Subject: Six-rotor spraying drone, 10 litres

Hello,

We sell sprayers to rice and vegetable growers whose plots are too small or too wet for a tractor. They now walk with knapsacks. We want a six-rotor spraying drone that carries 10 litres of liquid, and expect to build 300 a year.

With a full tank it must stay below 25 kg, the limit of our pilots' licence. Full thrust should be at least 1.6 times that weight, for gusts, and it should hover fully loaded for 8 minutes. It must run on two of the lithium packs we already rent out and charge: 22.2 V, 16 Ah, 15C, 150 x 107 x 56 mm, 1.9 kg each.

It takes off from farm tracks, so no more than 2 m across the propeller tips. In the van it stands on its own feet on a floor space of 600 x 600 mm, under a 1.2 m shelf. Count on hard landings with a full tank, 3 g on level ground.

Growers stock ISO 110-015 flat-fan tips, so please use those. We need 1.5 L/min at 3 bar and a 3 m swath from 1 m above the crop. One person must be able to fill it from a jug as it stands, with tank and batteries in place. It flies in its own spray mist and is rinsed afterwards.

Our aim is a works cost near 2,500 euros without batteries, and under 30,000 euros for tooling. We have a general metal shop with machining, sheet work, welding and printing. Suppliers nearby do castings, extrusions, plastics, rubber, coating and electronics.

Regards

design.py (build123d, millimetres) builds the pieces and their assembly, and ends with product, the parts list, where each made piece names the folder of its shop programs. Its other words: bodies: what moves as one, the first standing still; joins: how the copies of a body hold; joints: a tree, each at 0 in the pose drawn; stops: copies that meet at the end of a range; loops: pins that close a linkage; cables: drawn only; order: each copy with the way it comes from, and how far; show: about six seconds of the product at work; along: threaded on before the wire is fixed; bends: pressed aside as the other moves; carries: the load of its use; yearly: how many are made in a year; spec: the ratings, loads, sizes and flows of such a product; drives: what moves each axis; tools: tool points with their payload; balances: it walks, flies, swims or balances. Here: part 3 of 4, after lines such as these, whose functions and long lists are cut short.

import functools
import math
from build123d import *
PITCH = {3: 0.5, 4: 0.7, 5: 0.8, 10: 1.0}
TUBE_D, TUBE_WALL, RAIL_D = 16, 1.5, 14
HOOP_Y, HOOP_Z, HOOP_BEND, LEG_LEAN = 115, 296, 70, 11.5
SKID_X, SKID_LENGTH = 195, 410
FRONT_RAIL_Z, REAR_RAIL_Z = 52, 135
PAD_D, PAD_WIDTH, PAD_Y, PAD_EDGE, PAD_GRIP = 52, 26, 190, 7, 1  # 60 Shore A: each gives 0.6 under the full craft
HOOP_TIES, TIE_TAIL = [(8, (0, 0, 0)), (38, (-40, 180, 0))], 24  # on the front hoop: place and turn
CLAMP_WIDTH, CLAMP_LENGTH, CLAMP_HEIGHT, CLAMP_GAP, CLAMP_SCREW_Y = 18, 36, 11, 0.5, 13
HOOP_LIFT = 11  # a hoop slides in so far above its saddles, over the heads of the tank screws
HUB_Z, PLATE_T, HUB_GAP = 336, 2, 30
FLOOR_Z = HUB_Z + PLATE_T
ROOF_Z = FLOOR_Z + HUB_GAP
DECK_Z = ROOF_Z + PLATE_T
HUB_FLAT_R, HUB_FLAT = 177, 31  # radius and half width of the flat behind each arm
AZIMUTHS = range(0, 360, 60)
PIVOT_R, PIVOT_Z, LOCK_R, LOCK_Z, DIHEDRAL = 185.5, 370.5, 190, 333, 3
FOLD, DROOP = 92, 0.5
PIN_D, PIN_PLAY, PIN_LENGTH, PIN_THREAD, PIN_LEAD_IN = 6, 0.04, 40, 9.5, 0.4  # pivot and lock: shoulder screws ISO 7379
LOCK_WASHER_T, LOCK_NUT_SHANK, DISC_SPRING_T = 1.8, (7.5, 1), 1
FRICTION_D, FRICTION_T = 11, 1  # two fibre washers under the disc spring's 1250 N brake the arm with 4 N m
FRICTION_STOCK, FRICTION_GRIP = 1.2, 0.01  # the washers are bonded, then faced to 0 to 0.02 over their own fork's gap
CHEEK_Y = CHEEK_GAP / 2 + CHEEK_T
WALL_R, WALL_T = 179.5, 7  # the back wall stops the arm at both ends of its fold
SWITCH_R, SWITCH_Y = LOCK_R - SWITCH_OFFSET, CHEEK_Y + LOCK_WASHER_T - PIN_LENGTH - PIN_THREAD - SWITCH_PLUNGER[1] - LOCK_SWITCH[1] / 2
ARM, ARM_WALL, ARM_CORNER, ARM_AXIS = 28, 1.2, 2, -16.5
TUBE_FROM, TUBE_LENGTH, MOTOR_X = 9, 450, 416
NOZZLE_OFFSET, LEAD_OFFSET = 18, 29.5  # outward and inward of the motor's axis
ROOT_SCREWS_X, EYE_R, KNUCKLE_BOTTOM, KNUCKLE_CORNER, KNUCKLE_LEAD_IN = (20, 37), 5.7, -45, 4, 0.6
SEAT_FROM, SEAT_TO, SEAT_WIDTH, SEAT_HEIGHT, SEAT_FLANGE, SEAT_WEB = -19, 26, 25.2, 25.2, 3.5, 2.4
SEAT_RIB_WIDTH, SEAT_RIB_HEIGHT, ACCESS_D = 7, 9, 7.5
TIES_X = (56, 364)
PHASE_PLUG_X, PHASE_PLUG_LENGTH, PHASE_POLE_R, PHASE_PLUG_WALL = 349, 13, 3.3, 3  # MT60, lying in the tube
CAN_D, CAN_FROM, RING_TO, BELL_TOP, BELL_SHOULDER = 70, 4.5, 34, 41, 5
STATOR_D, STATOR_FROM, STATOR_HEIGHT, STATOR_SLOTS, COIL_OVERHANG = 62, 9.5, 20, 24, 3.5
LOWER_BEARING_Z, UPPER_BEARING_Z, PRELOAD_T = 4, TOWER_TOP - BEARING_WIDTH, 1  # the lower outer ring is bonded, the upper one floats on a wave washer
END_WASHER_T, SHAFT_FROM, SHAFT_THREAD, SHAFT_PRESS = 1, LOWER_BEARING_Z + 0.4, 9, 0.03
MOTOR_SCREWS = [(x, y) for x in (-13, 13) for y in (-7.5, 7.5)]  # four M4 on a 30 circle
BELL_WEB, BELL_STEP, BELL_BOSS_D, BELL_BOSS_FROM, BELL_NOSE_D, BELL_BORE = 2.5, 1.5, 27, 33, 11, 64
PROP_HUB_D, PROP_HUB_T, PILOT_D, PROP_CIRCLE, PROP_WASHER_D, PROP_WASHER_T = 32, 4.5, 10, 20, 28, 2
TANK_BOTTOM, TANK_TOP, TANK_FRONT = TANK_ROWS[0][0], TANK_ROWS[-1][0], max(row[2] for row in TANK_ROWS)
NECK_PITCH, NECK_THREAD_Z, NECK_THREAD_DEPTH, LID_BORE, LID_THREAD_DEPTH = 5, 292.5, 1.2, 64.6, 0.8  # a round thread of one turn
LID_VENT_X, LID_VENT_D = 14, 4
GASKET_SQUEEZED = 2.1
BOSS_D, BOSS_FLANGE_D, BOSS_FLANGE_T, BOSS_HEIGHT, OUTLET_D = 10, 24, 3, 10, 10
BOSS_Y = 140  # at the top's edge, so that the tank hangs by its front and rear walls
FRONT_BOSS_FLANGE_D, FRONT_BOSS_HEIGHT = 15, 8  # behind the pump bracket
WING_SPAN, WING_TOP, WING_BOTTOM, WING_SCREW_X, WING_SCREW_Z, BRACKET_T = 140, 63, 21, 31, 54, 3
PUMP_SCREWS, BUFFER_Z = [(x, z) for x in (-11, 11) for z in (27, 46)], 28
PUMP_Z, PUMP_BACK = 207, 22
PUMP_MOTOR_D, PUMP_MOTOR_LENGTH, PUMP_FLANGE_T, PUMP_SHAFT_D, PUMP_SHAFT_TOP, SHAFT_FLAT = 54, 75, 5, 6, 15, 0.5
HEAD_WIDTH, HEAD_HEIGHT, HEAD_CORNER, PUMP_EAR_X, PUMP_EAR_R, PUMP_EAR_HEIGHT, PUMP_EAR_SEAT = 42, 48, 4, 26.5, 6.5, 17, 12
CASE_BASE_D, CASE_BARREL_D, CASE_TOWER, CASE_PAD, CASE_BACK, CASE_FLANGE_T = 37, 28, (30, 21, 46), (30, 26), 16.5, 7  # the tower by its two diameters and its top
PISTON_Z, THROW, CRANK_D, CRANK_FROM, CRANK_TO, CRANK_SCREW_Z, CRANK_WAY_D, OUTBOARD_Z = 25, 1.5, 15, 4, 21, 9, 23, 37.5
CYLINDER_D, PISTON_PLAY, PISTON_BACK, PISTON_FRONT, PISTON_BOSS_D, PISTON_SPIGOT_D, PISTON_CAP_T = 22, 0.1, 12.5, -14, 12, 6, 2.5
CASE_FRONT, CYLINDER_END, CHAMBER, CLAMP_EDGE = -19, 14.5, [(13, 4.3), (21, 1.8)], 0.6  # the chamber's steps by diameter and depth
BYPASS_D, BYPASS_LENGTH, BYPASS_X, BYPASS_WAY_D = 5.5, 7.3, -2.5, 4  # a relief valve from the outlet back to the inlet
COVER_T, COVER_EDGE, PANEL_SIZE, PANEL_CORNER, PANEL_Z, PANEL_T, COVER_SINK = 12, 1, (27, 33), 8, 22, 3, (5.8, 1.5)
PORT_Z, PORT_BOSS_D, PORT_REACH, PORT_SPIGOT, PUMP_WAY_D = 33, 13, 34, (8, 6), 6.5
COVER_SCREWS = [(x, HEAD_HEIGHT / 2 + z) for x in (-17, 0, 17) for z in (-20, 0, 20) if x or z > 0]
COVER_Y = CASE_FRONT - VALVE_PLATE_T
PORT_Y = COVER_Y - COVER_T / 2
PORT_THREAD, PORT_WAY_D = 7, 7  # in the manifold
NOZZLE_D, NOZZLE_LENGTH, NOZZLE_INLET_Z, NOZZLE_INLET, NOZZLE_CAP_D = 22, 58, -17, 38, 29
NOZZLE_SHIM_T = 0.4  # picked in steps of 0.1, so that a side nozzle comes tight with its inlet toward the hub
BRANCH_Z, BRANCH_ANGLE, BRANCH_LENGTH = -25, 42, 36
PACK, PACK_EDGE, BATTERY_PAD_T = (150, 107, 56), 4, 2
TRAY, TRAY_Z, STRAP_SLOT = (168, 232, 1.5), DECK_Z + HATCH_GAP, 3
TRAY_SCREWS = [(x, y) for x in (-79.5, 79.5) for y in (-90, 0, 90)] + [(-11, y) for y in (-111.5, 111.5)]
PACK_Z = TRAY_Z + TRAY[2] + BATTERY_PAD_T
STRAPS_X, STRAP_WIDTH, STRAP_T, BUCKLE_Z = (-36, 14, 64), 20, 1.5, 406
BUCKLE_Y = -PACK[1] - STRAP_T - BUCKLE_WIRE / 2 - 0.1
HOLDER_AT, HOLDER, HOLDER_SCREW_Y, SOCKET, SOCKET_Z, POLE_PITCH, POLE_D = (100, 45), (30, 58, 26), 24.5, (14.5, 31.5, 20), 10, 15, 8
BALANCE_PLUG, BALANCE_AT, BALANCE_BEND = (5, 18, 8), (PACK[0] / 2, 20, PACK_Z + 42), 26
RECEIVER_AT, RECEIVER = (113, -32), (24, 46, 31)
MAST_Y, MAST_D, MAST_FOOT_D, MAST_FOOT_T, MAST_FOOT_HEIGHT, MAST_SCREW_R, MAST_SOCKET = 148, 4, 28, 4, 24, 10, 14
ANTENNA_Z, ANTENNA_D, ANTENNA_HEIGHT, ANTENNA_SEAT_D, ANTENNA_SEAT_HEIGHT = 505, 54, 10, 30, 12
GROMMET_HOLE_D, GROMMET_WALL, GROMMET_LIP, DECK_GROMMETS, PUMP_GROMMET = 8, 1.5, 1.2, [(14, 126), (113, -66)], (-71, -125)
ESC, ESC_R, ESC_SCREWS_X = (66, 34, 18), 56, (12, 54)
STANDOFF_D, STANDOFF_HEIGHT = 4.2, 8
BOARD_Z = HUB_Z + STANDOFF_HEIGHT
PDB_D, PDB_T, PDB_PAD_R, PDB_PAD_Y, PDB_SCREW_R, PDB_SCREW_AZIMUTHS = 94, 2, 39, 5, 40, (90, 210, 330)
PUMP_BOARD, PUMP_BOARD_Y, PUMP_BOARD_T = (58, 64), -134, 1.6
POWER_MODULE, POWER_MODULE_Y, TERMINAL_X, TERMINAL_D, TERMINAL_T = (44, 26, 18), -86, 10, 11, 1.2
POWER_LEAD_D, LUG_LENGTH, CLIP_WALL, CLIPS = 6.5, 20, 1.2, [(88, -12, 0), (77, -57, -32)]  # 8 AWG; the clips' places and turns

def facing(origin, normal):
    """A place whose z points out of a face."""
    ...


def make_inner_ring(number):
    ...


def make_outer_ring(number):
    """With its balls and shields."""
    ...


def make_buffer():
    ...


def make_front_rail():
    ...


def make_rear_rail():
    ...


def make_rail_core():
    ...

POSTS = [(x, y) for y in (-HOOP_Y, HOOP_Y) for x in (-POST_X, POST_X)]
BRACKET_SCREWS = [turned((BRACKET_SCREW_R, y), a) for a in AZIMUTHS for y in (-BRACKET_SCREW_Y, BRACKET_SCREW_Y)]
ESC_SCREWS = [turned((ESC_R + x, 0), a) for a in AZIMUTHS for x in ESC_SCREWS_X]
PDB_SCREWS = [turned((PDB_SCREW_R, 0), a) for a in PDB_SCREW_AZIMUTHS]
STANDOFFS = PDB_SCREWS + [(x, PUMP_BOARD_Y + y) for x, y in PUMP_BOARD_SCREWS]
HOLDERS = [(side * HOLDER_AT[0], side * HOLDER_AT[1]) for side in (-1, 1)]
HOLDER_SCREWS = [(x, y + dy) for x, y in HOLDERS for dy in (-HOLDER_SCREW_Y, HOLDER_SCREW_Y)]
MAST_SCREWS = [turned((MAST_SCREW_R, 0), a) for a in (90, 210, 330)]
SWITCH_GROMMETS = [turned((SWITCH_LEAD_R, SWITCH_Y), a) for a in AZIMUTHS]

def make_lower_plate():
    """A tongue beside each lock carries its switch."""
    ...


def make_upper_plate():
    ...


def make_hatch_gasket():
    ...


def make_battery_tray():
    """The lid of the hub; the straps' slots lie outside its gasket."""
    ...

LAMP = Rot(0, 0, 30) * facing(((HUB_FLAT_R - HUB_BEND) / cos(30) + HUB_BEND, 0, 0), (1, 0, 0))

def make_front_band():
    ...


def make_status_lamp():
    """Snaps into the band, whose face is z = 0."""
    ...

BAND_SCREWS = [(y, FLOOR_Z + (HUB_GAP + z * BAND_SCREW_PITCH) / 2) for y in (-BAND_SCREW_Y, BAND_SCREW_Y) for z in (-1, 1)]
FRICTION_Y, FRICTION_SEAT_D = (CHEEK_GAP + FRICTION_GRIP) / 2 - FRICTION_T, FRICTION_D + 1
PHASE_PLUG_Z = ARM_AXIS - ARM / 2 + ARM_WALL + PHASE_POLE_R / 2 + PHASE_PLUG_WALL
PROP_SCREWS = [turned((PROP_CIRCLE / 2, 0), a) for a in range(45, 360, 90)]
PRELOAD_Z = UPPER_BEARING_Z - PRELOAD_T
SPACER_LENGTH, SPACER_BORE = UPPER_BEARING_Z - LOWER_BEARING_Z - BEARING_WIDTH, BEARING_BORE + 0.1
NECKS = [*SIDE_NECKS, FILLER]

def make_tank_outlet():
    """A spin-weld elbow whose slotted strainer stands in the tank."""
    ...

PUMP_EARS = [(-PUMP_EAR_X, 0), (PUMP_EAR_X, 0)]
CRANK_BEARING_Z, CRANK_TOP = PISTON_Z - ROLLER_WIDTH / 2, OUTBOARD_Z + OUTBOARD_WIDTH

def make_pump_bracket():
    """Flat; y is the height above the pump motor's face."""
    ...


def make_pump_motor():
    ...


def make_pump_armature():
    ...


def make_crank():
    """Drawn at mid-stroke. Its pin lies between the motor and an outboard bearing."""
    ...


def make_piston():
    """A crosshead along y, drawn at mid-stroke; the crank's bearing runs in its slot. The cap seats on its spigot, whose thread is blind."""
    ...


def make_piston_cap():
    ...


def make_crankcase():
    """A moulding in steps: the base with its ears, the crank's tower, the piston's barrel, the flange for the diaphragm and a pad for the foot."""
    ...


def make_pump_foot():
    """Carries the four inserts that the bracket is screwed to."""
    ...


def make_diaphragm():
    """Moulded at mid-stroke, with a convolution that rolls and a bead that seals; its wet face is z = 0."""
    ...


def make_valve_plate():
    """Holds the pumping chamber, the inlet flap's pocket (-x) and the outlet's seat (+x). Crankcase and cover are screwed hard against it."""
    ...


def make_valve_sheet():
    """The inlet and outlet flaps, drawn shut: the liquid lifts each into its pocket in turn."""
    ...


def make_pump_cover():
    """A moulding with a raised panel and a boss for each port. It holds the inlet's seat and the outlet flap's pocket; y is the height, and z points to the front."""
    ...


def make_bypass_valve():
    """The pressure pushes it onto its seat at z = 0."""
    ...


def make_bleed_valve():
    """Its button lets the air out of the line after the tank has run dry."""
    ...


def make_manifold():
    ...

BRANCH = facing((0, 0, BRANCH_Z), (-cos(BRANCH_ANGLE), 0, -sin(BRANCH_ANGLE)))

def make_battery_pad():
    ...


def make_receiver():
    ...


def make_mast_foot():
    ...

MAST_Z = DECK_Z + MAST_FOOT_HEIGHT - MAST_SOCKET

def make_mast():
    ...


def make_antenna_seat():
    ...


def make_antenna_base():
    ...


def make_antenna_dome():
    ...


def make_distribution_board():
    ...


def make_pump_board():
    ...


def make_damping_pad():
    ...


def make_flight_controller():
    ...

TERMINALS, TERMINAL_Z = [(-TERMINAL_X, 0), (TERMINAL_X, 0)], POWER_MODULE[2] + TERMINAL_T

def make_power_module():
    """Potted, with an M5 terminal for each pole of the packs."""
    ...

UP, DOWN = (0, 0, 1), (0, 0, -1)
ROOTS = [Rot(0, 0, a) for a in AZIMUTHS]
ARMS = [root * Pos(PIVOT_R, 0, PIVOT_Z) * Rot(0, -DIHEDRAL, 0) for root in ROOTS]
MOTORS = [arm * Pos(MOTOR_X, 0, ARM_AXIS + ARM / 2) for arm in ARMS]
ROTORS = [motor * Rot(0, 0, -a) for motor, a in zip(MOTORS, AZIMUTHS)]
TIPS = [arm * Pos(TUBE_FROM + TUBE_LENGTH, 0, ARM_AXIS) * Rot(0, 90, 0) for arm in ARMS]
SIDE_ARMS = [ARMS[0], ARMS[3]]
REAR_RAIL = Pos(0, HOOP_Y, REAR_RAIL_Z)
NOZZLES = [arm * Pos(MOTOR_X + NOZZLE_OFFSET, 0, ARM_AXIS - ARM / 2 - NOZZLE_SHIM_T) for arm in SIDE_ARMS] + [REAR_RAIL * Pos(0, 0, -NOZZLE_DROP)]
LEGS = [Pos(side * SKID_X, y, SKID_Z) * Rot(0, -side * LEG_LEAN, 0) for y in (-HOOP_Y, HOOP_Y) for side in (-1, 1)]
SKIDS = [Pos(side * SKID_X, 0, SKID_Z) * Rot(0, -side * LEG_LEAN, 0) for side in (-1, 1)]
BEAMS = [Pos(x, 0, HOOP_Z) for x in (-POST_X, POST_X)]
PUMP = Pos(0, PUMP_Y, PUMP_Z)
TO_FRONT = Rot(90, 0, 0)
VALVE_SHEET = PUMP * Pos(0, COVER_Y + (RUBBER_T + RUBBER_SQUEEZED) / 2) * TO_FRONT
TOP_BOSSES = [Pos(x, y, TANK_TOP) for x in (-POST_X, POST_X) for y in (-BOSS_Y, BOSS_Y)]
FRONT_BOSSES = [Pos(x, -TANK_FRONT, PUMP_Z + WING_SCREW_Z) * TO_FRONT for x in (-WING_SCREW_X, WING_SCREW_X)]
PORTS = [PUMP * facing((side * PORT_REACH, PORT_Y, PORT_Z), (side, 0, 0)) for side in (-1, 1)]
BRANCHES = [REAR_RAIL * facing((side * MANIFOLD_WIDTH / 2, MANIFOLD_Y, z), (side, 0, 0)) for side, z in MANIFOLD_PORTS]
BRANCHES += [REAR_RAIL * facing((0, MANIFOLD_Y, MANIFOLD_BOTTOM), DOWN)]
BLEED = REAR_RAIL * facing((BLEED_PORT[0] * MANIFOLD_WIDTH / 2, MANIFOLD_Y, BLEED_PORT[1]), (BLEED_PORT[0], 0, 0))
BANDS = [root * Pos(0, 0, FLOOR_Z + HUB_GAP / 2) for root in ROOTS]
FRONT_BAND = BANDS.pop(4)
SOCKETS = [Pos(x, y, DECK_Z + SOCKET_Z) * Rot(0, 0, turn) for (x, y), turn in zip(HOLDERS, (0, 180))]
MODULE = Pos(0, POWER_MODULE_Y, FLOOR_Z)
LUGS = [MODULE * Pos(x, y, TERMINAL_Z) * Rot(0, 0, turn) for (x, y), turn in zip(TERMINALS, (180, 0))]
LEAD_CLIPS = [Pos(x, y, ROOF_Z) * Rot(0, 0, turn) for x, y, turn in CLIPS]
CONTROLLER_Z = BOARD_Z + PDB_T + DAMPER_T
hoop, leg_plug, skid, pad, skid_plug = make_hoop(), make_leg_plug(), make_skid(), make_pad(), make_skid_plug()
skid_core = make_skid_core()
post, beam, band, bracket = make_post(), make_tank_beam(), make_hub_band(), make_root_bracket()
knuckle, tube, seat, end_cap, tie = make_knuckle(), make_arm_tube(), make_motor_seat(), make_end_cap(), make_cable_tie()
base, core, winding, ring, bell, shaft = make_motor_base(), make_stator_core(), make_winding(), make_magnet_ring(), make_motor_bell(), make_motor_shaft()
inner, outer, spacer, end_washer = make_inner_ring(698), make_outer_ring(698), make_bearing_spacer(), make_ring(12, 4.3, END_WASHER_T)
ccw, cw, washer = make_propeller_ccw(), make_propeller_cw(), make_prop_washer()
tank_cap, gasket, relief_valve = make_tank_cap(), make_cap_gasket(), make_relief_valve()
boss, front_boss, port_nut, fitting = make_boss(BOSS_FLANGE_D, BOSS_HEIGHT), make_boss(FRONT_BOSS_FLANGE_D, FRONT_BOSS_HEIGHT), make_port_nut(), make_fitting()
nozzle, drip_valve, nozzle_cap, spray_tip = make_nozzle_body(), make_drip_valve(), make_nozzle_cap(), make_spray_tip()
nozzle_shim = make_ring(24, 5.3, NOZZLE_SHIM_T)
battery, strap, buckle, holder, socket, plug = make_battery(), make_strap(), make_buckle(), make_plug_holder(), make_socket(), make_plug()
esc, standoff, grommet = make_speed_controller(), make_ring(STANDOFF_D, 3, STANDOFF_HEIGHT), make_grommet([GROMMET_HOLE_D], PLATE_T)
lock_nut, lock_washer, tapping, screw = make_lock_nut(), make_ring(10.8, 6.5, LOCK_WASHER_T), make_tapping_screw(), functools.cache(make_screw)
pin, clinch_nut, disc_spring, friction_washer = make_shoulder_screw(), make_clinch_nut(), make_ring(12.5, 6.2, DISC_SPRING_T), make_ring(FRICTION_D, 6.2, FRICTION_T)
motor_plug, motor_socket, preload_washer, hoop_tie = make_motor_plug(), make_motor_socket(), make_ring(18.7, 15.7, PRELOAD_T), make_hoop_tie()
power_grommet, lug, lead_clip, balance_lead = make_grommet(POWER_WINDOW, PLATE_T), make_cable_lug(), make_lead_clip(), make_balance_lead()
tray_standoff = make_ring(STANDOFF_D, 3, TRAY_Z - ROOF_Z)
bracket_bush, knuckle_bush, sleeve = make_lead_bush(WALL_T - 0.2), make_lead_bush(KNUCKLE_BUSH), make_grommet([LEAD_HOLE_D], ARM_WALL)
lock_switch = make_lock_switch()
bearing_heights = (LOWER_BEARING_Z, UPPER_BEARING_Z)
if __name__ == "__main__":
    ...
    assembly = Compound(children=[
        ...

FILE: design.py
        *[Pos(x + LID_VENT_X, y, z + GASKET_SQUEEZED) * relief_valve for x, y, z in NECKS],  # Relief valve
        *[place * boss for place in TOP_BOSSES],  # Tank boss
        *[place * front_boss for place in FRONT_BOSSES],  # Bracket boss
        Pos(0, 0, TANK_BOTTOM) * make_tank_outlet(),  # Tank outlet-1
        *[place * beam for place in BEAMS],  # Tank beam
        *[place * Pos(0, y, -CLAMP_GAP) * screw(7380, 5, 10) for place in BEAMS for y in (-BOSS_Y, BOSS_Y)],  # Tank screw
        *[Pos(0, y, 0) * hoop for y in (-HOOP_Y, HOOP_Y)],  # Hoop
        *[Pos(x, -HOOP_Y, HOOP_Z) * Rot(*turn) * Plane.YZ.location * hoop_tie for x, turn in HOOP_TIES],  # Hoop tie
        Pos(0, -HOOP_Y, FRONT_RAIL_Z) * make_front_rail(),  # Front rail-1
        REAR_RAIL * make_rear_rail(),  # Rear rail-1
        REAR_RAIL * Rot(0, 0, 90) * TO_FRONT * make_rail_core(),  # Rail core-1
        *[leg * leg_plug for leg in LEGS],  # Leg plug
        *[place * skid for place in SKIDS],  # Skid
        *[leg * TO_FRONT * skid_core for leg in LEGS],  # Skid core
        *[leg * facing((0, 0, -TUBE_D / 2), DOWN) * screw(7380, 5, 30) for leg in LEGS],  # Skid screw
        *[place * Pos(0, end * PAD_Y) * TO_FRONT * pad for place in SKIDS for end in (-1, 1)],  # Pad
        *[place * facing((0, end * SKID_LENGTH / 2, 0), (0, end, 0)) * skid_plug for place in SKIDS for end in (-1, 1)],  # Skid plug
        *[Pos(x, y, HOOP_Z) * post for x, y in POSTS],  # Post
        *[Pos(x, y + dy, HOOP_Z + CLAMP_HEIGHT) * screw(4762, 4, 20) for x, y in POSTS for dy in (-CLAMP_SCREW_Y, CLAMP_SCREW_Y)],  # Clamp screw
        *[Pos(x, y, FLOOR_Z) * screw(7380, 5, 12) for x, y in POSTS],  # Post screw
        Pos(0, 0, HUB_Z) * make_lower_plate(),  # Lower plate-1
        Pos(0, 0, ROOF_Z) * make_upper_plate(),  # Upper plate-1
        *[root * bracket for root in ROOTS],  # Root bracket
        *[root * facing((WALL_R - WALL_T, 0, PIVOT_Z + ARM_AXIS), (-1, 0, 0)) * bracket_bush for root in ROOTS],  # Bracket bush
        *[facing((x, y, HUB_Z), DOWN) * screw(7380, 4, 10) for x, y in BRACKET_SCREWS],  # Lower plate screw
        *[Pos(x, y, DECK_Z) * screw(7380, 4, 10) for x, y in BRACKET_SCREWS],  # Upper plate screw
        *[place * band for place in BANDS],  # Hub band
        FRONT_BAND * make_front_band(),  # Front band-1
        FRONT_BAND * LAMP * make_status_lamp(),  # Status lamp-1
        *[root * facing((HUB_FLAT_R, y, z), (1, 0, 0)) * screw(7380, 3, 6) for root in ROOTS for y, z in BAND_SCREWS],  # Band screw
        *[root * facing((PIVOT_R, CHEEK_Y, PIVOT_Z), (0, 1, 0)) * disc_spring for root in ROOTS],  # Disc spring
        *[root * facing((PIVOT_R, CHEEK_Y + DISC_SPRING_T, PIVOT_Z), (0, 1, 0)) * pin for root in ROOTS],  # Pivot bolt
        *[root * facing((PIVOT_R, -CHEEK_Y, PIVOT_Z), (0, -1, 0)) * lock_nut for root in ROOTS],  # Pivot nut
        *[root * facing((LOCK_R, -CHEEK_Y, LOCK_Z), (0, -1, 0)) * clinch_nut for root in ROOTS],  # Lock nut
        *[root * facing((LOCK_R, CHEEK_Y, LOCK_Z), (0, 1, 0)) * lock_washer for root in ROOTS],  # Lock washer
        *[root * facing((LOCK_R, CHEEK_Y + LOCK_WASHER_T, LOCK_Z), (0, 1, 0)) * pin for root in ROOTS],  # Lock bolt
        *[root * Pos(SWITCH_R, SWITCH_Y, HUB_Z) * lock_switch for root in ROOTS],  # Lock switch
        *[arm * knuckle for arm in ARMS],  # Knuckle
        *[arm * facing((0, side * FRICTION_Y, 0), (0, side, 0)) * friction_washer for arm in ARMS for side in (-1, 1)],  # Friction washer
        *[arm * facing((TUBE_FROM, 0, ARM_AXIS), (1, 0, 0)) * knuckle_bush for arm in ARMS],  # Knuckle bush
        *[arm * Pos(TUBE_FROM, 0, ARM_AXIS) * tube for arm in ARMS],  # Arm tube
        *[arm * Pos(x, 0, ARM_AXIS + ARM / 2) * screw(7380, 4, 6) for arm in ARMS for x in ROOT_SCREWS_X],  # Root screw
        *[motor * Pos(0, 0, -ARM_WALL - SEAT_HEIGHT / 2) * seat for motor in MOTORS],  # Motor seat
        *[tip * end_cap for tip in TIPS[:4]],  # Black end cap
        *[tip * end_cap for tip in TIPS[4:]],  # Red end cap
        *[motor * base for motor in MOTORS],  # Motor base
        *[motor * Pos(-LEAD_OFFSET, 0, -ARM_WALL) * sleeve for motor in MOTORS],  # Lead sleeve
        *[arm * Pos(PHASE_PLUG_X, 0, PHASE_PLUG_Z) * motor_socket for arm in ARMS],  # Motor socket
        *[arm * Pos(PHASE_PLUG_X, 0, PHASE_PLUG_Z) * motor_plug for arm in ARMS],  # Motor plug
        *[motor * facing((x, y, -ARM_WALL - SEAT_FLANGE), DOWN) * screw(4762, 4, 12) for motor in MOTORS for x, y in MOTOR_SCREWS],  # Motor screw

        *[motor * Pos(0, 0, STATOR_FROM) * core for motor in MOTORS],  # Stator core
        *[motor * Pos(0, 0, STATOR_FROM) * winding for motor in MOTORS],  # Stator winding
        *[motor * Pos(0, 0, z) * outer for motor in MOTORS for z in bearing_heights],  # Motor bearing outer
        *[motor * Pos(0, 0, z) * inner for motor in MOTORS for z in bearing_heights],  # Motor bearing inner
        *[motor * Pos(0, 0, PRELOAD_Z) * preload_washer for motor in MOTORS],  # Preload washer
        *[motor * Pos(0, 0, UPPER_BEARING_Z - SPACER_LENGTH) * spacer for motor in MOTORS],  # Bearing spacer
        *[rotor * ring for rotor in ROTORS],  # Magnet ring
        *[rotor * bell for rotor in ROTORS],  # Motor bell
        *[rotor * shaft for rotor in ROTORS],  # Motor shaft
        *[rotor * Pos(0, 0, LOWER_BEARING_Z - END_WASHER_T) * end_washer for rotor in ROTORS],  # End washer
        *[rotor * facing((0, 0, LOWER_BEARING_Z - END_WASHER_T), DOWN) * screw(7380, 4, 8) for rotor in ROTORS],  # End screw
        *[rotor * Pos(0, 0, BELL_TOP) * ccw for rotor in ROTORS[::2]],  # Propeller CCW
        *[rotor * Pos(0, 0, BELL_TOP) * cw for rotor in ROTORS[1::2]],  # Propeller CW
        *[rotor * Pos(0, 0, BELL_TOP + PROP_HUB_T) * washer for rotor in ROTORS],  # Prop washer
        *[rotor * Pos(x, y, BELL_TOP + PROP_HUB_T + PROP_WASHER_T) * screw(7380, 3, 14) for rotor in ROTORS for x, y in PROP_SCREWS],  # Prop screw
        *[place * nozzle for place in NOZZLES],  # Nozzle body
        *[place * BRANCH * Pos(0, 0, BRANCH_LENGTH) * drip_valve for place in NOZZLES],  # Drip valve
        *[place * Pos(0, 0, -NOZZLE_LENGTH) * nozzle_cap for place in NOZZLES],  # Nozzle cap
        *[place * Pos(0, 0, -NOZZLE_LENGTH - 12) * spray_tip for place in NOZZLES],  # Spray tip
        *[place * facing((0, 0, NOZZLE_SHIM_T - 7), DOWN) * screw(4026, 5, 16) for place in NOZZLES[:2]],  # Nozzle stud
        *[place * nozzle_shim for place in NOZZLES[:2]],  # Nozzle shim
        *[arm * Location(Plane((x, 0, ARM_AXIS), x_dir=(0, 1, 0), z_dir=(1, 0, 0))) * tie for arm in SIDE_ARMS for x in TIES_X],  # Cable tie
        REAR_RAIL * make_manifold(),  # Manifold-1
        REAR_RAIL * Pos(0, 0, RAIL_D / 2) * screw(7380, 5, 25),  # Nozzle bolt-1
        *[place * fitting for place in BRANCHES],  # Push fitting
        BLEED * make_bleed_valve(),  # Bleed valve-1
        PUMP * Pos(0, PUMP_BACK + BRACKET_T) * TO_FRONT * make_pump_bracket(),  # Pump bracket-1
        *[place * Pos(0, 0, FRONT_BOSS_HEIGHT + BRACKET_T) * screw(7380, 5, 8) for place in FRONT_BOSSES],  # Bracket screw
        *[PUMP * facing((x, PUMP_BACK + BRACKET_T, z), (0, 1, 0)) * screw(7380, 4, 8) for x, z in PUMP_SCREWS],  # Pump screw
        PUMP * Pos(0, PUMP_BACK + BRACKET_T, BUFFER_Z) * TO_FRONT * make_buffer(),  # Buffer-1
        PUMP * make_pump_foot(),  # Pump foot-1
        PUMP * make_crankcase(),  # Crankcase-1
        PUMP * make_pump_motor(),  # Pump motor-1
        PUMP * make_pump_armature(),  # Pump armature-1
        *[PUMP * Pos(x, y, PUMP_EAR_SEAT) * screw(4762, 4, 16) for x, y in PUMP_EARS],  # Pump motor screw
        PUMP * make_crank(),  # Crank-1
        PUMP * facing((0, SHAFT_FLAT - PUMP_SHAFT_D / 2 - 5, CRANK_SCREW_Z), (0, -1, 0)) * screw(4026, 3, 5),  # Crank screw-1
        PUMP * Pos(THROW, 0, CRANK_BEARING_Z) * make_inner_ring(6800),  # Crank bearing inner-1
        PUMP * Pos(THROW, 0, CRANK_BEARING_Z) * make_outer_ring(6800),  # Crank bearing outer-1
        PUMP * Pos(0, 0, OUTBOARD_Z) * make_inner_ring(696),  # Outboard bearing inner-1
        PUMP * Pos(0, 0, OUTBOARD_Z) * make_outer_ring(696),  # Outboard bearing outer-1
        PUMP * Pos(0, 0, PISTON_Z) * make_piston(),  # Piston-1
        PUMP * Pos(0, CASE_FRONT, PISTON_Z) * TO_FRONT * make_diaphragm(),  # Diaphragm-1
        PUMP * Pos(0, CASE_FRONT, PISTON_Z) * TO_FRONT * make_piston_cap(),  # Piston cap-1
        PUMP * Pos(0, CASE_FRONT - PISTON_CAP_T, PISTON_Z) * TO_FRONT * screw(10642, 3, 8),  # Piston screw-1
        PUMP * Pos(0, CASE_FRONT) * TO_FRONT * make_valve_plate(),  # Valve plate-1
        VALVE_SHEET * make_valve_sheet(),  # Valve sheet-1
        PUMP * Pos(0, COVER_Y) * TO_FRONT * make_pump_cover(),  # Pump cover-1
        PUMP * facing((BYPASS_X, PORT_Y, PORT_Z), (1, 0, 0)) * make_bypass_valve(),  # Bypass valve-1
        *[PUMP * Pos(x, COVER_Y - COVER_T + COVER_SINK[1], z) * TO_FRONT * screw(7380, 3, 25) for x, z in COVER_SCREWS],  # Cover screw
        *[port * port_nut for port in PORTS],  # Port nut
        *[root * Pos(ESC_R, 0, FLOOR_Z) * esc for root in ROOTS],  # Speed controller
        *[facing((x, y, HUB_Z), DOWN) * screw(7380, 3, 6) for x, y in ESC_SCREWS],  # Controller screw
        *[Pos(x, y, HUB_Z) * standoff for x, y in STANDOFFS],  # Standoff
        Pos(0, 0, BOARD_Z) * make_distribution_board(),  # Distribution board-1
        Pos(0, PUMP_BOARD_Y, BOARD_Z) * make_pump_board(),  # Pump board-1
        *[Pos(x, y, BOARD_Z + (PDB_T if (x, y) in PDB_SCREWS else PUMP_BOARD_T)) * screw(7380, 3, 6) for x, y in STANDOFFS],  # Board screw
        Pos(0, 0, BOARD_Z + PDB_T) * make_damping_pad(),  # Damping pad-1
        Pos(0, 0, CONTROLLER_Z) * make_flight_controller(),  # Flight controller-1
        MODULE * make_power_module(),  # Power module-1
        *[place * lug for place in LUGS],  # Cable lug
        *[place * Pos(0, 0, TERMINAL_T) * screw(7380, 5, 8) for place in LUGS],  # Terminal screw
        *[place * lead_clip for place in LEAD_CLIPS],  # Lead clip
        *[Pos(x, y, ROOF_Z) * power_grommet for x, y in HOLDERS],  # Power grommet
        *[Pos(x, y, z) * grommet for (x, y), z in ((PUMP_GROMMET, HUB_Z), *[(at, ROOF_Z) for at in DECK_GROMMETS], *[(at, HUB_Z) for at in SWITCH_GROMMETS])],  # Grommet
        *[Pos(x, y, DECK_Z) * holder for x, y in HOLDERS],  # Plug holder
        *[facing((x, y, ROOF_Z), DOWN) * tapping for x, y in HOLDER_SCREWS],  # Holder screw
        *[place * socket for place in SOCKETS],  # Battery socket
        *[place * Pos(0, 0, SOCKET[2]) * plug for place in SOCKETS],  # Battery plug
        Pos(*RECEIVER_AT, DECK_Z) * make_receiver(),  # Receiver-1
        Pos(0, MAST_Y, DECK_Z) * make_mast_foot(),  # Mast foot-1
        *[facing((x, MAST_Y + y, ROOF_Z), DOWN) * screw(7380, 3, 6) for x, y in MAST_SCREWS],  # Mast screw
        Pos(0, MAST_Y, MAST_Z) * make_mast(),  # Mast-1
        Pos(0, MAST_Y, ANTENNA_Z - ANTENNA_SEAT_HEIGHT) * make_antenna_seat(),  # Antenna seat-1
        Pos(0, MAST_Y, ANTENNA_Z) * make_antenna_base(),  # Antenna base-1
        Pos(0, MAST_Y, ANTENNA_Z) * make_antenna_dome(),  # Antenna dome-1
        *[Pos(x, y, ROOF_Z) * tray_standoff for x, y in TRAY_SCREWS],  # Tray standoff
        Pos(0, 0, DECK_Z) * make_hatch_gasket(),  # Hatch gasket-1
        Pos(0, 0, TRAY_Z) * make_battery_tray(),  # Battery tray-1
        *[Pos(x, y, TRAY_Z + TRAY[2]) * screw(7380, 3, 6) for x, y in TRAY_SCREWS],  # Tray screw
        Pos(0, 0, TRAY_Z + TRAY[2]) * make_battery_pad(),  # Battery pad-1
        *[Pos(0, side * PACK[1] / 2, PACK_Z) * battery for side in (-1, 1)],  # Battery
        *[Rot(0, 0, turn) * Pos(BALANCE_AT) * balance_lead for turn in (180, 0)],  # Balance lead
        *[Pos(x, 0, TRAY_Z) * strap for x in STRAPS_X],  # Strap
        *[Pos(x, BUCKLE_Y, BUCKLE_Z) * TO_FRONT * buckle for x in STRAPS_X],  # Buckle
    ])


# ---------------------------------------------------------------- Product

def at(place, x=0, y=0, z=0):
    """A point of a place, in the product's frame."""
    return [round(v, 3) for v in (place * Pos(x, y, z)).position]


def way(place, x=0, y=0, z=0):
    """A direction of a place, in the product's frame."""
    return [round(v, 6) for v in ((place * Pos(x, y, z)).position - place.position).normalized()]


def copies(name, count, group=0):
    """The names of so many copies; group 0 is the first of them, group 1 the next as many."""
    return [f"{name}-{group * count + k + 1}" for k in range(count)]


def put(names, comes_from=UP, travel=40):
    return {"put": [names] if isinstance(names, str) else names, "from": list(comes_from), "travel": travel}


def group(name, first, *steps):
    return {"group": name, "steps": [{"put": [first] if isinstance(first, str) else first}, *steps]}


def made(folder, material, finish):
    return {"folder": folder, "material": material, "finish": finish}


def bought(name, finish, material, grams, *threads):
    return {"bought": name, "finish": finish, "material": material, "grams": grams, **({"threads": list(threads)} if threads else {})}


def standard(name, finish="stainless steel"):
    return {"bought": name, "finish": finish}


def thread(d, start, end, male=False):
    return {"male": male, "d": d, "pitch": PITCH[d], "from": list(start), "to": list(end)}


def cable(d, finish, *points):
    """A cable on the frame: each point is a place, or a place and a direction."""
    return {"d": d, "finish": finish, "through": [["frame", *map(list, p if len(p) == 2 else [p])] for p in points]}


ALU, SHEET, PROFILE, ACETAL = "aluminium 6061-T6", "aluminium 5052-H32", "aluminium 6063-T6", "acetal (POM)"
RED, BLACK, SILVER, IVORY = "#b01a22 anodised aluminium", "#14171c anodised aluminium", "#e4e8ec anodised aluminium", "#ddd3b4 plastic"
RED_WIRE, BLACK_WIRE, HOSE = "#b01a22 rubber", "black rubber", "#e6b91e plastic"
ROTOR_MOTOR = "brushless outrunner motor 6220, 24 slots, 28 poles, 170 rpm/V, 44.4 V 2000 W, 1.6 N m rated and 2.9 N m peak, balanced to G2.5"
SPRAY_PUMP = "diaphragm spray pump with brushed motor 12 V 30 W, 3000 rpm, 1.8 L/min at 0.3 MPa, bypass at 0.45 MPa, 8 mm ports"
NOZZLE = "spray nozzle with anti-drip valve, strainer and M5 brass insert, flat fan 110-015, for 8 mm hose"
ANTENNA = "GNSS antenna and compass module 5 V 0.5 W, 54 mm, with arming button"
BATTERY = "lithium polymer battery pack 6S 22.2 V 16 Ah 15C with balance lead, protection and thermistor"
STRAP = "hook-and-loop strap 20 x 450 with wire ring"
PROPELLER = "carbon fibre propeller 22 x 7, foam cored, balanced to 2 g mm, {}"
PIN = bought("shoulder screw ISO 7379 6 x 40, M5", "stainless steel", "stainless steel 304", 12, thread(5, (0, 0, -PIN_LENGTH), (0, 0, -PIN_LENGTH - PIN_THREAD), True))
STEM_THREAD = thread(10, (0, 0, 0), (0, 0, 1.5 - PORT_THREAD), True)
BLACK_STEEL = "blackened steel"

pieces = {
    "Tank": made("tank", "HDPE", "#e9e4c4 plastic"),
    "Tank cap": made("tank_cap", "PP", "#f0ecd8 plastic"),
    "Cap gasket": made("cap_gasket", "foam", "white rubber"),
    "Tank beam": made("tank_beam", ALU, RED),
    "Hoop": made("hoop", ALU, SILVER),
    "Front rail": made("front_rail", ALU, SILVER),
    "Rear rail": made("rear_rail", ALU, SILVER),
    "Leg plug": made("leg_plug", ALU, SILVER),
    "Skid": made("skid", ALU, SILVER),
    "Skid core": made("skid_core", ALU, "aluminium"),
    "Rail core": made("rail_core", ALU, "aluminium"),
    "Pad": made("pad", "rubber EPDM", "black rubber"),
    "Post": made("post", ALU, RED),
    "Lower plate": made("lower_plate", SHEET, RED),
    "Upper plate": made("upper_plate", SHEET, RED),
    "Root bracket": made("root_bracket", ALU, RED),
    "Hub band": made("hub_band", SHEET, RED),
    "Front band": made("front_band", SHEET, RED),
    "Battery tray": made("battery_tray", SHEET, RED),
    "Hatch gasket": made("hatch_gasket", "foam", "black rubber"),
    "Knuckle": made("knuckle", ALU, RED),
    "Arm tube": made("arm_tube", PROFILE, BLACK),
    "Motor seat": {**made("motor_seat", PROFILE, SILVER), "threads": [thread(5, (NOZZLE_OFFSET, 0, -SEAT_HEIGHT / 2), (NOZZLE_OFFSET, 0, SEAT_RIB_HEIGHT - SEAT_HEIGHT / 2))]},
    "Black end cap": made("end_cap", "TPE", "black plastic"),
    "Red end cap": made("end_cap", "TPE", "#d8463c plastic"),
    "Prop washer": made("prop_washer", SHEET, BLACK),
    "Manifold": made("manifold", ACETAL, "black plastic"),
    "Pump bracket": made("pump_bracket", SHEET, RED),
    "Distribution board": made("distribution_board", "FR4", "green"),
    "Pump board": made("pump_board", "FR4", "green"),
    "Damping pad": made("damping_pad", "foam", "dark grey rubber"),
    "Battery pad": made("battery_pad", "foam", "black rubber"),
    "Plug holder": made("plug_holder", "ASA", "#f1ead6 plastic"),
    "Mast foot": made("mast_foot", ALU, BLACK),
    "Antenna seat": made("antenna_seat", ALU, BLACK),
    "Propeller CCW": bought(PROPELLER.format("anticlockwise"), "black plastic", "carbon fibre", 55),
    "Propeller CW": bought(PROPELLER.format("clockwise"), "black plastic", "carbon fibre", 55),
    # The rotor motors are sold complete
    "Motor base": bought(ROTOR_MOTOR, BLACK, ALU, 43, *[thread(4, (x, y, 0), (x, y, STATOR_FROM)) for x, y in MOTOR_SCREWS]),
    "Motor bell": bought(ROTOR_MOTOR, BLACK, ALU, 35, *[thread(3, (x, y, BELL_TOP), (x, y, BELL_BOSS_FROM)) for x, y in PROP_SCREWS]),
    **{name: bought(ROTOR_MOTOR, *rest) for name, *rest in (
        ("Stator core", "#5d6166 paint", "electrical steel M270-35A", 167), ("Stator winding", "copper", "copper", 77), ("Magnet ring", "#161b24 paint", "steel", 107),
        ("Motor shaft", "stainless steel", "stainless steel 420", 17), ("Motor bearing outer", "stainless steel", "stainless steel 420", 5),
        ("Motor bearing inner", "stainless steel", "stainless steel 420", 2.4), ("Bearing spacer", "aluminium", ALU, 1.8), ("Preload washer", "steel", "spring steel", 0.2),
        ("End washer", "stainless steel", "stainless steel 304", 0.8), ("End screw", "stainless steel", "stainless steel 304", 1.2))},
    # So is the pump; its inside is drawn as such pumps are built
    "Pump foot": bought(SPRAY_PUMP, "black plastic", "PA6-GF30", 11, *[thread(4, (x, PUMP_BACK, z), (x, CASE_BACK, z)) for x, z in PUMP_SCREWS]),
    **{name: bought(SPRAY_PUMP, *rest) for name, *rest in (
        ("Pump motor", "black paint", "steel", 240), ("Pump armature", "stainless steel", "stainless steel 420", 140), ("Pump motor screw", "stainless steel", "stainless steel 304", 2.2),
        ("Crankcase", IVORY, "PP-GF30", 35), ("Valve plate", IVORY, "PP-GF30", 15), ("Pump cover", IVORY, "PP-GF30", 30), ("Cover screw", "#6b6d68 steel", "stainless steel 304", 1.5),
        ("Crank", "brass", "brass C360", 30), ("Crank screw", "stainless steel", "stainless steel 304", 0.2),
        ("Crank bearing inner", "stainless steel", "stainless steel 420", 2), ("Crank bearing outer", "stainless steel", "stainless steel 420", 3.5),
        ("Outboard bearing inner", "stainless steel", "stainless steel 420", 1.3), ("Outboard bearing outer", "stainless steel", "stainless steel 420", 2.6),
        ("Piston", "#777a7c anodised aluminium", ALU, 13), ("Piston cap", "stainless steel", "stainless steel 316", 1.9), ("Piston screw", "stainless steel", "stainless steel 316", 0.5),
        ("Diaphragm", "black rubber", "rubber EPDM", 0.9), ("Valve sheet", "black rubber", "rubber EPDM", 0.5), ("Bypass valve", "stainless steel", "stainless steel 316", 1),
        ("Port nut", "#45443e steel", "stainless steel 304", 8))},
    "Nozzle body": bought(NOZZLE, "black plastic", "PP", 24, thread(5, (0, 0, 0), (0, 0, -9))),
    "Drip valve": bought(NOZZLE, "black plastic", "PP", 7),
    "Nozzle cap": bought(NOZZLE, "#14a05c plastic", "PP", 7),
    "Spray tip": bought(NOZZLE, "#14a05c plastic", ACETAL, 3),
    "Nozzle shim": bought(f"nylon shim washer 5.3 x 24 x {NOZZLE_SHIM_T}, from a set of 0.1 to 0.8", "black plastic", "PA6", 0.2),
    "Push fitting": bought("push-in hose fitting M10x1 with O-ring and inner hexagon, for 8 mm hose", "black plastic", ACETAL, 3, STEM_THREAD),
    "Bleed valve": bought("manual air bleed valve M10x1 with O-ring", "black plastic", ACETAL, 4, STEM_THREAD),
    "Tank boss": bought("spin-weld tank boss with M5 brass insert", "#e9e4c4 plastic", "HDPE", 3, thread(5, (0, 0, BOSS_HEIGHT), (0, 0, 1.5))),
    "Bracket boss": bought("small spin-weld tank boss with M5 brass insert", "#e9e4c4 plastic", "HDPE", 2, thread(5, (0, 0, FRONT_BOSS_HEIGHT), (0, 0, 1.5))),
    "Relief valve": bought("duckbill and umbrella pressure relief valve 9 mm, 0.04 bar", "black rubber", "rubber EPDM", 0.1),
    "Tank outlet": bought("spin-weld tank elbow with strainer, for 8 mm hose", "black plastic", "HDPE", 6),
    "Skid plug": bought("domed and ribbed tube end plug for 16 x 1.5 tube", "#2a2d30 plastic", "TPE", 2),
    "Cable tie": {**bought("cable tie 3.6 x 150", "black plastic", "PA6", 1), "flexible": True},
    "Hoop tie": {**bought("cable tie 3.6 x 80", "black plastic", "PA6", 0.5), "flexible": True},
    "Lead clip": bought("self-adhesive nylon clip for two 6.5 mm cables", "black plastic", "PA6", 0.7),
    "Power grommet": bought("oval rubber grommet 22 x 38 for 2 mm sheet", "black rubber", "rubber EPDM", 1.1),
    "Grommet": bought("rubber grommet 8 x 5 for 2 mm sheet", "black rubber", "rubber EPDM", 0.3),
    "Bracket bush": bought(f"nylon cable bush 12 x 10 x {WALL_T}", "black plastic", "PA6", 0.4),
    "Knuckle bush": bought("nylon cable bush 12 x 10 x 10", "black plastic", "PA6", 0.5),
    "Lead sleeve": bought("rubber grommet 17 x 14 for 1.2 mm sheet", "black rubber", "rubber EPDM", 0.5),
    "Motor plug": bought("MT60 keyed three-pole plug 60 A", "#e8c84a plastic", "PA6", 3),
    "Motor socket": bought("MT60 keyed three-pole socket 60 A", "#e8c84a plastic", "PA6", 3),
    "Speed controller": bought("brushless speed controller 60 A, 6 to 12S, potted, with bullet sockets for the phases", "#202226 anodised aluminium", ALU, 80, *[thread(3, (x, 0, 0), (x, 0, 6)) for x in ESC_SCREWS_X]),
    "Flight controller": bought("multirotor flight controller 5 V 2.5 W with gyros, accelerometers and barometer", "#303338 plastic", "ABS", 36),
    "Power module": bought("potted power module 60 V 250 A with 150 A slow fuse, current sensor and 5 V 3 A regulator", "#22305a plastic", "ABS", 55,
                           *[thread(5, (x, y, TERMINAL_Z), (x, y, TERMINAL_Z - 9)) for x, y in TERMINALS]),
    "Cable lug": bought("crimp ring terminal M5 for 8 AWG, with heat-shrink sleeve", "copper", "copper", 4),
    "Status lamp": bought("sealed snap-in panel LED 4 mm, 5 V 0.1 W, with leads", "white plastic", "PC", 0.3),
    "Receiver": bought("radio receiver and telemetry link 2.4 GHz, 5 V 1 W", "#f1ead6 plastic", "ABS", 32),
    "Antenna base": bought(ANTENNA, "#23282a plastic", "ABS", 18),
    "Antenna dome": bought(ANTENNA, "white plastic", "ABS", 14),
    "Mast": bought("carbon fibre tube 4 x 2.5", "black plastic", "carbon fibre", 2),
    "Battery": bought(BATTERY, "#4a5d74 plastic", "lithium polymer", 1900),
    "Balance lead": bought(BATTERY, "white plastic", "PA6", 2),
    "Battery socket": bought("two-pole battery socket, shrouded 8 mm pins, 150 A, 300 A for 30 s", "#e8c84a plastic", "PA6", 20),
    "Battery plug": bought("two-pole anti-spark battery plug, female 8 mm contacts, 150 A, 300 A for 30 s", "#e8c84a plastic", "PA6", 20),
    "Strap": {**bought(STRAP, "#8e1420 fabric", "fabric", 12), "flexible": True},
    "Buckle": bought(STRAP, "stainless steel", "stainless steel 304", 1),
    "Pivot bolt": PIN,
    "Lock bolt": PIN,
    "Lock nut": bought("self-clinching all-metal lock nut M5", "zinc steel", "steel", 2.3, thread(5, (0, 0, 5), (0, 0, -LOCK_NUT_SHANK[1]))),
    "Lock washer": bought("wedge-lock washer pair 6.5 x 10.8 x 1.8", "stainless steel", "stainless steel 316", 0.7),
    "Lock switch": bought("sealed subminiature switch IP67, 13.3 x 7 x 5.3, normally open, with pin plunger and side leads", "black plastic", "PA6", 1),
    "Disc spring": bought("disc spring washer 12.5 x 6.2 x 1, free height 1.2, 1250 N", "zinc steel", "spring steel", 0.7),
    "Friction washer": bought(f"fibre friction washer 6.2 x 11 x {FRICTION_STOCK}, faced to {FRICTION_T} after bonding", "#5a2a1c plastic", "phenolic laminate", 0.1),
    "Buffer": standard(f"FOOT 10x{FRONT_BOSS_HEIGHT}", "black rubber"),
    "Standoff": standard(f"STANDOFF M3x{STANDOFF_HEIGHT}"),
    "Tray standoff": standard(f"STANDOFF M3x{TRAY_Z - ROOF_Z}"),
    **{name: standard(size) for name, size in {
        "Tank screw": "ISO7380 M5x10", "Skid screw": "ISO7380 M5x30", "Clamp screw": "ISO4762 M4x20", "Post screw": "ISO7380 M5x12",
        "Upper plate screw": "ISO7380 M4x10", "Band screw": "ISO7380 M3x6", "Tray screw": "ISO7380 M3x6", "Pivot nut": "ISO7040 M5",
        "Terminal screw": "ISO7380 M5x8", "Motor screw": "ISO4762 M4x12",
        "Nozzle stud": "ISO4026 M5x16", "Nozzle bolt": "ISO7380 M5x25", "Bracket screw": "ISO7380 M5x8", "Pump screw": "ISO7380 M4x8",
        "Board screw": "ISO7380 M3x6", "Holder screw": "TAPPING 2.9x9.5", "Mast screw": "ISO7380 M3x6"}.items()},
    **{name: standard(size, BLACK_STEEL) for name, size in {
        "Lower plate screw": "ISO7380 M4x10", "Root screw": "ISO7380 M4x6", "Prop screw": "ISO7380 M3x14", "Controller screw": "ISO7380 M3x6"}.items()},
}

X, Y = (1, 0, 0), (0, 1, 0)
LEFT, FRONT = (-1, 0, 0), (0, -1, 0)
LOCK_OUT = 360 * 60
SPRAY_ARMS = {0: 0, 3: 1}  # which nozzle an arm carries


def sold_as(copy):
    return pieces[copy.rpartition("-")[0]].get("bought")


def nozzle_parts(k):
    return [f"{name}-{k + 1}" for name in ("Nozzle body", "Drip valve", "Nozzle cap", "Spray tip")]


bodies = {"frame": [], "pump shaft": ["Pump armature-1", "Crank-1", "Crank screw-1", "Crank bearing inner-1", "Outboard bearing inner-1"],
          "pump roller": ["Crank bearing outer-1"], "piston": ["Piston-1", "Piston cap-1", "Piston screw-1"]}
joints = [
    {"name": "pump", "type": "hinge", "on": "frame", "moves": "pump shaft", "at": at(PUMP), "axis": UP},
    {"name": "pump roller", "type": "hinge", "on": "pump shaft", "moves": "pump roller", "at": at(PUMP, THROW, 0, PISTON_Z), "axis": UP},
    {"name": "piston", "type": "slide", "on": "frame", "moves": "piston", "at": at(PUMP, 0, 0, PISTON_Z), "axis": FRONT, "range": [-THROW, THROW]}]
# The pump's motor gives 0.03 N m an ampere above 0.3 A: 0.06 N m and 19 W at 3,000 rpm within its 2.5 A, and 0.08 N m at the rail's 3 A.
# The pump asks 0.045 N m over a turn at 3 bar; the armature's inertia carries it through each stroke, and it starts against the drip valves' 0.7 bar only
drives = [{"joint": "pump", "by": ["Pump motor-1", "Pump armature-1"], "rated": 0.06, "peak": 0.08, "speed": 3000 * 6}]
stops, arm_steps, propeller_steps = [], [], []
# Screws into metal that have no lock nut go in with medium threadlocker, which is no join here
joins = [
    *[[name, "Tank-1", "weld"] for name in copies("Tank boss", 4) + copies("Bracket boss", 2) + ["Tank outlet-1"]],  # spin welds
    ["Front rail-1", "Hoop-1", "weld"], ["Rear rail-1", "Hoop-2", "weld"],  # TIG
    *[[f"Leg plug-{k + 1}", f"Hoop-{k // 2 + 1}", "glue"] for k in range(4)],
    *[[f"Skid core-{k + 1}", f"Skid-{k % 2 + 1}", "glue"] for k in range(4)],
    ["Rail core-1", "Rear rail-1", "glue"],  # pinned while the rail is welded, and bonded through its hole afterwards
    *[[f"Post-{k + 1}", f"Hoop-{k // 2 + 1}", "clamp"] for k in range(4)],  # screws at 1 N m, which the tube bears
    *[[f"{name}-{k + 1}", f"Skid-{k // 2 + 1}", "press"] for name in ("Pad", "Skid plug") for k in range(4)],
    *[[name, "Lower plate-1", "press"] for name in copies("Standoff", len(STANDOFFS))],  # self-clinching
    *[[name, "Upper plate-1", "press"] for name in copies("Tray standoff", len(TRAY_SCREWS))],
    *[[name, "Hoop-1", "tie"] for name in copies("Hoop tie", 2)],
    ["Buffer-1", "Pump bracket-1", "glue"], ["Status lamp-1", "Front band-1", "snap"],
    # Double-sided tape, so that they can be changed
    ["Damping pad-1", "Distribution board-1", "glue"], ["Flight controller-1", "Damping pad-1", "glue"], ["Power module-1", "Lower plate-1", "glue"],
    ["Receiver-1", "Upper plate-1", "glue"], ["Battery pad-1", "Battery tray-1", "glue"], ["Antenna base-1", "Antenna seat-1", "glue"],
    *[[name, "Upper plate-1", "glue"] for name in ["Hatch gasket-1", *copies("Lead clip", len(CLIPS))]],
    # Epoxy
    ["Mast-1", "Mast foot-1", "glue"], ["Mast-1", "Antenna seat-1", "glue"],
    *[[f"Battery socket-{n}", f"Plug holder-{n}", "glue"] for n in (1, 2)],
    *[[f"Balance lead-{n}", f"Battery-{n}", "solder"] for n in (1, 2)],  # to the cells' tabs, as sold
    *[[f"Battery plug-{n}", f"Battery socket-{n}", "press"] for n in (1, 2)],  # held by its sprung contacts, and pulled by hand
    *[[strap, pack, "tie"] for strap in copies("Strap", 3) for pack in copies("Battery", 2)],  # drawn tight and closed by hook and loop
    *[[f"Strap-{n}", f"Buckle-{n}", "tie"] for n in (1, 2, 3)],  # the short half is sewn round the ring, the long one turns back through it
]

for n, mouth in enumerate(NECKS, 1):
    bodies[f"cap {n}"] = [f"Tank cap-{n}", f"Cap gasket-{n}", f"Relief valve-{n}"]
    joins += [[f"Cap gasket-{n}", f"Tank cap-{n}", "press"], [f"Relief valve-{n}", f"Tank cap-{n}", "snap"]]
    joints += [{"name": f"cap {n}", "type": "screw", "on": "frame", "moves": f"cap {n}", "at": list(mouth), "axis": UP, "pitch": NECK_PITCH, "range": [0, 540], "comes_out": True,
                "holds_by": [f"Cap gasket-{n}", "Tank-1"]}]

for k, (root, arm, motor) in enumerate(zip(ROOTS, ARMS, MOTORS)):
    n, up, down, outward = k + 1, way(arm, z=1), way(arm, z=-1), way(arm, x=1)
    cap = f"Black end cap-{n}" if k < 4 else f"Red end cap-{n - 4}"
    propeller = f"Propeller {'CW' if k % 2 else 'CCW'}-{k // 2 + 1}"
    stator, outers, inners = [f"Stator core-{n}", f"Stator winding-{n}"], copies("Motor bearing outer", 2, k), copies("Motor bearing inner", 2, k)
    sleeve, plugs, brakes = f"Lead sleeve-{n}", [f"Motor socket-{n}", f"Motor plug-{n}"], copies("Friction washer", 2, k)
    blades_along = AZIMUTHS[k] * (-1 if k % 2 else 1) % 180
    spray, ties = ([f"Nozzle stud-{SPRAY_ARMS[k] + 1}", f"Nozzle shim-{SPRAY_ARMS[k] + 1}", *nozzle_parts(SPRAY_ARMS[k])], copies("Cable tie", 2, SPRAY_ARMS[k])) if k in SPRAY_ARMS else ([], [])
    bodies[f"arm {n}"] = [f"Knuckle-{n}", f"Knuckle bush-{n}", f"Arm tube-{n}", f"Motor seat-{n}", f"Motor base-{n}", f"Preload washer-{n}", cap, sleeve, *plugs, *brakes,
                          *stator, *outers, *copies("Root screw", 2, k), *copies("Motor screw", 4, k), *spray, *ties]
    bodies[f"rotor {n}"] = [f"Magnet ring-{n}", f"Motor bell-{n}", f"Motor shaft-{n}", f"Bearing spacer-{n}", f"End washer-{n}", f"End screw-{n}", propeller, f"Prop washer-{n}", *inners, *copies("Prop screw", 4, k)]
    bodies[f"lock {n}"] = [f"Lock bolt-{n}", f"Lock washer-{n}"]
    joints += [
        {"name": f"lock {n}", "type": "screw", "on": "frame", "moves": f"lock {n}", "at": at(root, LOCK_R, 0, LOCK_Z), "axis": way(root, y=1), "pitch": PITCH[5], "range": [0, LOCK_OUT], "comes_out": True},
        {"name": f"fold {n}", "type": "hinge", "on": "frame", "moves": f"arm {n}", "at": at(arm), "axis": way(root, y=-1), "range": [-DROOP, FOLD],
         "after": {f"lock {n}": LOCK_OUT, f"rotor {n}": blades_along}, "holds_by": [brakes[0], f"Root bracket-{n}"]},
        {"name": f"rotor {n}", "type": "hinge", "on": f"arm {n}", "moves": f"rotor {n}", "at": at(motor), "axis": down if k % 2 else up}]
    stops += [{"joint": f"fold {n}", "at": angle, "between": [f"Knuckle-{n}", f"Root bracket-{n}"]} for angle in (-DROOP, FOLD)]
    drives += [{"joint": f"rotor {n}", "by": [f"Stator core-{n}", f"Magnet ring-{n}"], "rated": 1.6, "peak": 2.9, "speed": 5500 * 6}]
    joins += [[f"Bracket bush-{n}", f"Root bracket-{n}", "glue"], [f"Knuckle bush-{n}", f"Knuckle-{n}", "glue"],
              [f"Knuckle-{n}", f"Arm tube-{n}", "glue"], [cap, f"Arm tube-{n}", "glue"], [f"Lock nut-{n}", f"Root bracket-{n}", "press"], [f"Lock switch-{n}", "Lower plate-1", "glue"], [*plugs, "press"], [plugs[0], f"Arm tube-{n}", "rests"],
              *[[name, f"Knuckle-{n}", "glue"] for name in brakes], *[[name, f"Arm tube-{n}", "tie"] for name in ties]]
    # The motors are bought balanced, since the empty craft hovers near the arms' own 46 Hz
    motor_parts = [name for name in bodies[f"arm {n}"] + bodies[f"rotor {n}"] if sold_as(name) == ROTOR_MOTOR]
    arm_steps += [
        group(f"knuckle {n}", f"Knuckle-{n}", put(f"Knuckle bush-{n}", outward, 60), put(brakes[0], way(arm, y=-1)), put(brakes[1], way(arm, y=1))),
        group(f"plugs {n}", plugs[0], put(plugs[1], outward)),
        group(f"arm {n}", f"Arm tube-{n}", put(f"@knuckle {n}", way(arm, x=-1), 50), put(copies("Root screw", 2, k), up), put(f"@plugs {n}", outward, 140), put(f"Motor seat-{n}", outward, 70),
              put(sleeve, up), put(motor_parts, up), put(copies("Motor screw", 4, k), down, 50), put(cap, outward), *([put(spray[0], down), put(spray[1], down), put(spray[2:], down)] if spray else [])),
        put(f"@arm {n}", way(root, x=1)), put([f"Disc spring-{n}", f"Lock washer-{n}"], way(root, y=1), 15), put(f"Pivot bolt-{n}", way(root, y=1), 55),
        put(f"Pivot nut-{n}", way(root, y=-1), 15), put(f"Lock bolt-{n}", way(root, y=1), 55), put(f"Lock switch-{n}", DOWN)]
    propeller_steps += [put(propeller, up), put(f"Prop washer-{n}", up), put(copies("Prop screw", 4, k), up)]

PUMP_COPIES = {"Pump motor screw": len(PUMP_EARS), "Cover screw": len(COVER_SCREWS), "Port nut": len(PORTS)}
pump_parts = [copy for name, piece in pieces.items() if piece.get("bought") == SPRAY_PUMP for copy in copies(name, PUMP_COPIES.get(name, 1))]
order = [
    {"put": ["Tank-1"]}, put(copies("Tank boss", 4)), put(copies("Bracket boss", 2), FRONT), put("Tank outlet-1", DOWN),
    *[group(f"cap {n}", f"Tank cap-{n}", put(f"Cap gasket-{n}", DOWN), put(f"Relief valve-{n}")) for n in range(1, len(NECKS) + 1)],
    *[{**put(f"@cap {n}", UP, 20), "lead": NECK_PITCH, "at": list(mouth)} for n, mouth in enumerate(NECKS, 1)],
    put(copies("Tank beam", 2)), put(copies("Tank screw", 4)),
    group("front hoop", "Hoop-1", put("Front rail-1", DOWN, 60), *[put(f"Leg plug-{k + 1}", way(LEGS[k], z=-1)) for k in (0, 1)]),
    group("manifold", "Manifold-1", *[put(f"Push fitting-{k + 1}", way(place, z=1)) for k, place in enumerate(BRANCHES)], put("Bleed valve-1", way(BLEED, z=1))),
    group("rear rail", "Rear rail-1", put("Rail core-1", LEFT, 190)),
    group("rear hoop", "Hoop-2", put("@rear rail", DOWN, 150), *[put(f"Leg plug-{k + 1}", way(LEGS[k], z=-1)) for k in (2, 3)],
          put("@manifold", DOWN), put("Nozzle bolt-1"), put(nozzle_parts(2), DOWN)),
    {"put": ["@front hoop"], "path": [[0, 0, HOOP_LIFT], [0, -100, 0]]}, {"put": ["@rear hoop"], "path": [[0, 0, HOOP_LIFT], [0, 70, 0], [0, 0, 20], [0, 150, 0]]},
    put(copies("Post", 4)), put(copies("Clamp screw", 8), UP, 60),
    *[group(f"skid {n}", f"Skid-{n}", put(f"Skid core-{n}", FRONT, 110), put(f"Skid core-{n + 2}", Y, 110)) for n in (1, 2)],
    *[step for k, place in enumerate(SKIDS) for step in (put(f"@skid {k + 1}", way(place, z=-1)), put([f"Skid screw-{k + 1}", f"Skid screw-{k + 3}"], way(place, z=-1)))],
    *[put([f"{name}-{k + 1}", f"{name}-{k + 3}"], end) for name in ("Pad", "Skid plug") for k, end in enumerate((FRONT, Y))],
    group("pump", pump_parts, put("Pump bracket-1", Y), put(copies("Pump screw", 4), Y), put("Buffer-1", Y)),
    put("@pump", FRONT), put(copies("Bracket screw", 2), FRONT),
    *[group(f"bracket {k + 1}", f"Root bracket-{k + 1}", put(f"Lock nut-{k + 1}", way(root, y=-1))) for k, root in enumerate(ROOTS)],
    # The bands are bedded in neutral silicone, which also fills the bushes and grommets round their leads
    group("hub", "Lower plate-1", put(copies("Standoff", len(STANDOFFS)), DOWN), put(["Grommet-1", *copies("Grommet", 9)[3:]]), put([f"@bracket {n}" for n in range(1, 7)], UP, 60), put(copies("Lower plate screw", 12), DOWN),
          *[put(f"Bracket bush-{k + 1}", way(root, x=-1)) for k, root in enumerate(ROOTS)], put(copies("Hub band", len(BANDS)) + ["Front band-1"]), put("Status lamp-1", FRONT),
          *[put(copies("Band screw", 4, k), way(root, x=1)) for k, root in enumerate(ROOTS)],
          put(copies("Speed controller", 6)), put(copies("Controller screw", 12), DOWN), put(["Distribution board-1", "Pump board-1", "Power module-1"]),
          put(copies("Board screw", len(STANDOFFS))), put("Damping pad-1"), put("Flight controller-1")),
    put("@hub"), put(copies("Post screw", 4), UP, 50),
    *arm_steps,
    # The deck is wired on the bench; its two lugs and its signal plugs are connected through the hatch
    group("deck", "Upper plate-1", put(copies("Tray standoff", len(TRAY_SCREWS)), DOWN), put(["Grommet-2", "Grommet-3", *copies("Power grommet", 2)]), put(copies("Lead clip", len(CLIPS)), DOWN),
          put(copies("Plug holder", 2)), put(copies("Holder screw", 4), DOWN), put(copies("Battery socket", 2)),
          put(["Receiver-1", "Hatch gasket-1", "Mast foot-1"]), put(copies("Mast screw", 3), DOWN), put("Mast-1"), put("Antenna seat-1"), put(["Antenna base-1", "Antenna dome-1"])),
    put("@deck"), put(copies("Upper plate screw", 12)), put(copies("Cable lug", 2)), put(copies("Terminal screw", 2)),
    put("Battery tray-1"), put(copies("Tray screw", len(TRAY_SCREWS))), put("Battery pad-1"),
    *[{"put": [name], "in_place": "tied"} for name in copies("Cable tie", 4) + copies("Hoop tie", 2)],
    # The straps are sewn to the tray before it is screwed down, and closed now
    *[put([f"Battery-{n}", f"Balance lead-{n}"], UP, 70) for n in (1, 2)], *[{"put": [f"Strap-{n}", f"Buckle-{n}"], "in_place": "threaded"} for n in (1, 2, 3)],
    put(copies("Battery plug", 2)),
    *propeller_steps,
]

# Rails
#   44.4 V, 82 A in hover and 204 A for 10 s at full thrust: two 6S packs (240 A) in series, through their plugs (150 A, 300 A peak) and 8 AWG silicone leads,
#     the power module's 150 A slow fuse and the distribution board (210 A). Pulling a plug isolates the craft.
#     Out and return run side by side; the flight controller takes what is left of their field off the compass, by the measured current
#   12 V, 3 A: step-down converter on the pump board, fed through a fuse on the distribution board and one of its own
#   5 V, 3 A: power module, to the flight controller, which feeds the receiver and the antenna
# Loads and inputs
#   rotor motors 1 to 6, 14 A in hover, 34 A peak: speed controllers 1 to 6 (60 A), by three 14 AWG phase leads each, through the knuckle to a plug in the arm
#   speed controllers: 14 AWG pairs from the distribution board, and a signal lead from the flight controller
#   pump motor, 1.8 A at 3 bar, 2.5 A rated and 3 A peak: transistor on the pump board, pulsed by the flight controller, through a 3 A slow fuse and the red and black pair across the tank
#   antenna with compass and arming button, receiver, current sensor, status lamp: a lead each to the flight controller
#   lock switches 1 to 6: one loop in series to the flight controller, which refuses to arm while it is open
# Stopping
#   The rotors get no signal until the arming button is pressed and the pilot arms them; the lamp shows it. The transmitter's stop switch cuts them from outside their reach
#   On loss of radio or low packs the pump stops, and the craft flies home, lands and only then disarms
PDB_TOP, LANE_Z, SIGNAL_Z = BOARD_Z + PDB_T, ROOF_Z - 7, CONTROLLER_Z + 9
ESC_END, PACK_TOP = ESC_R + ESC[0], PACK_Z + PACK[2]
cables = []
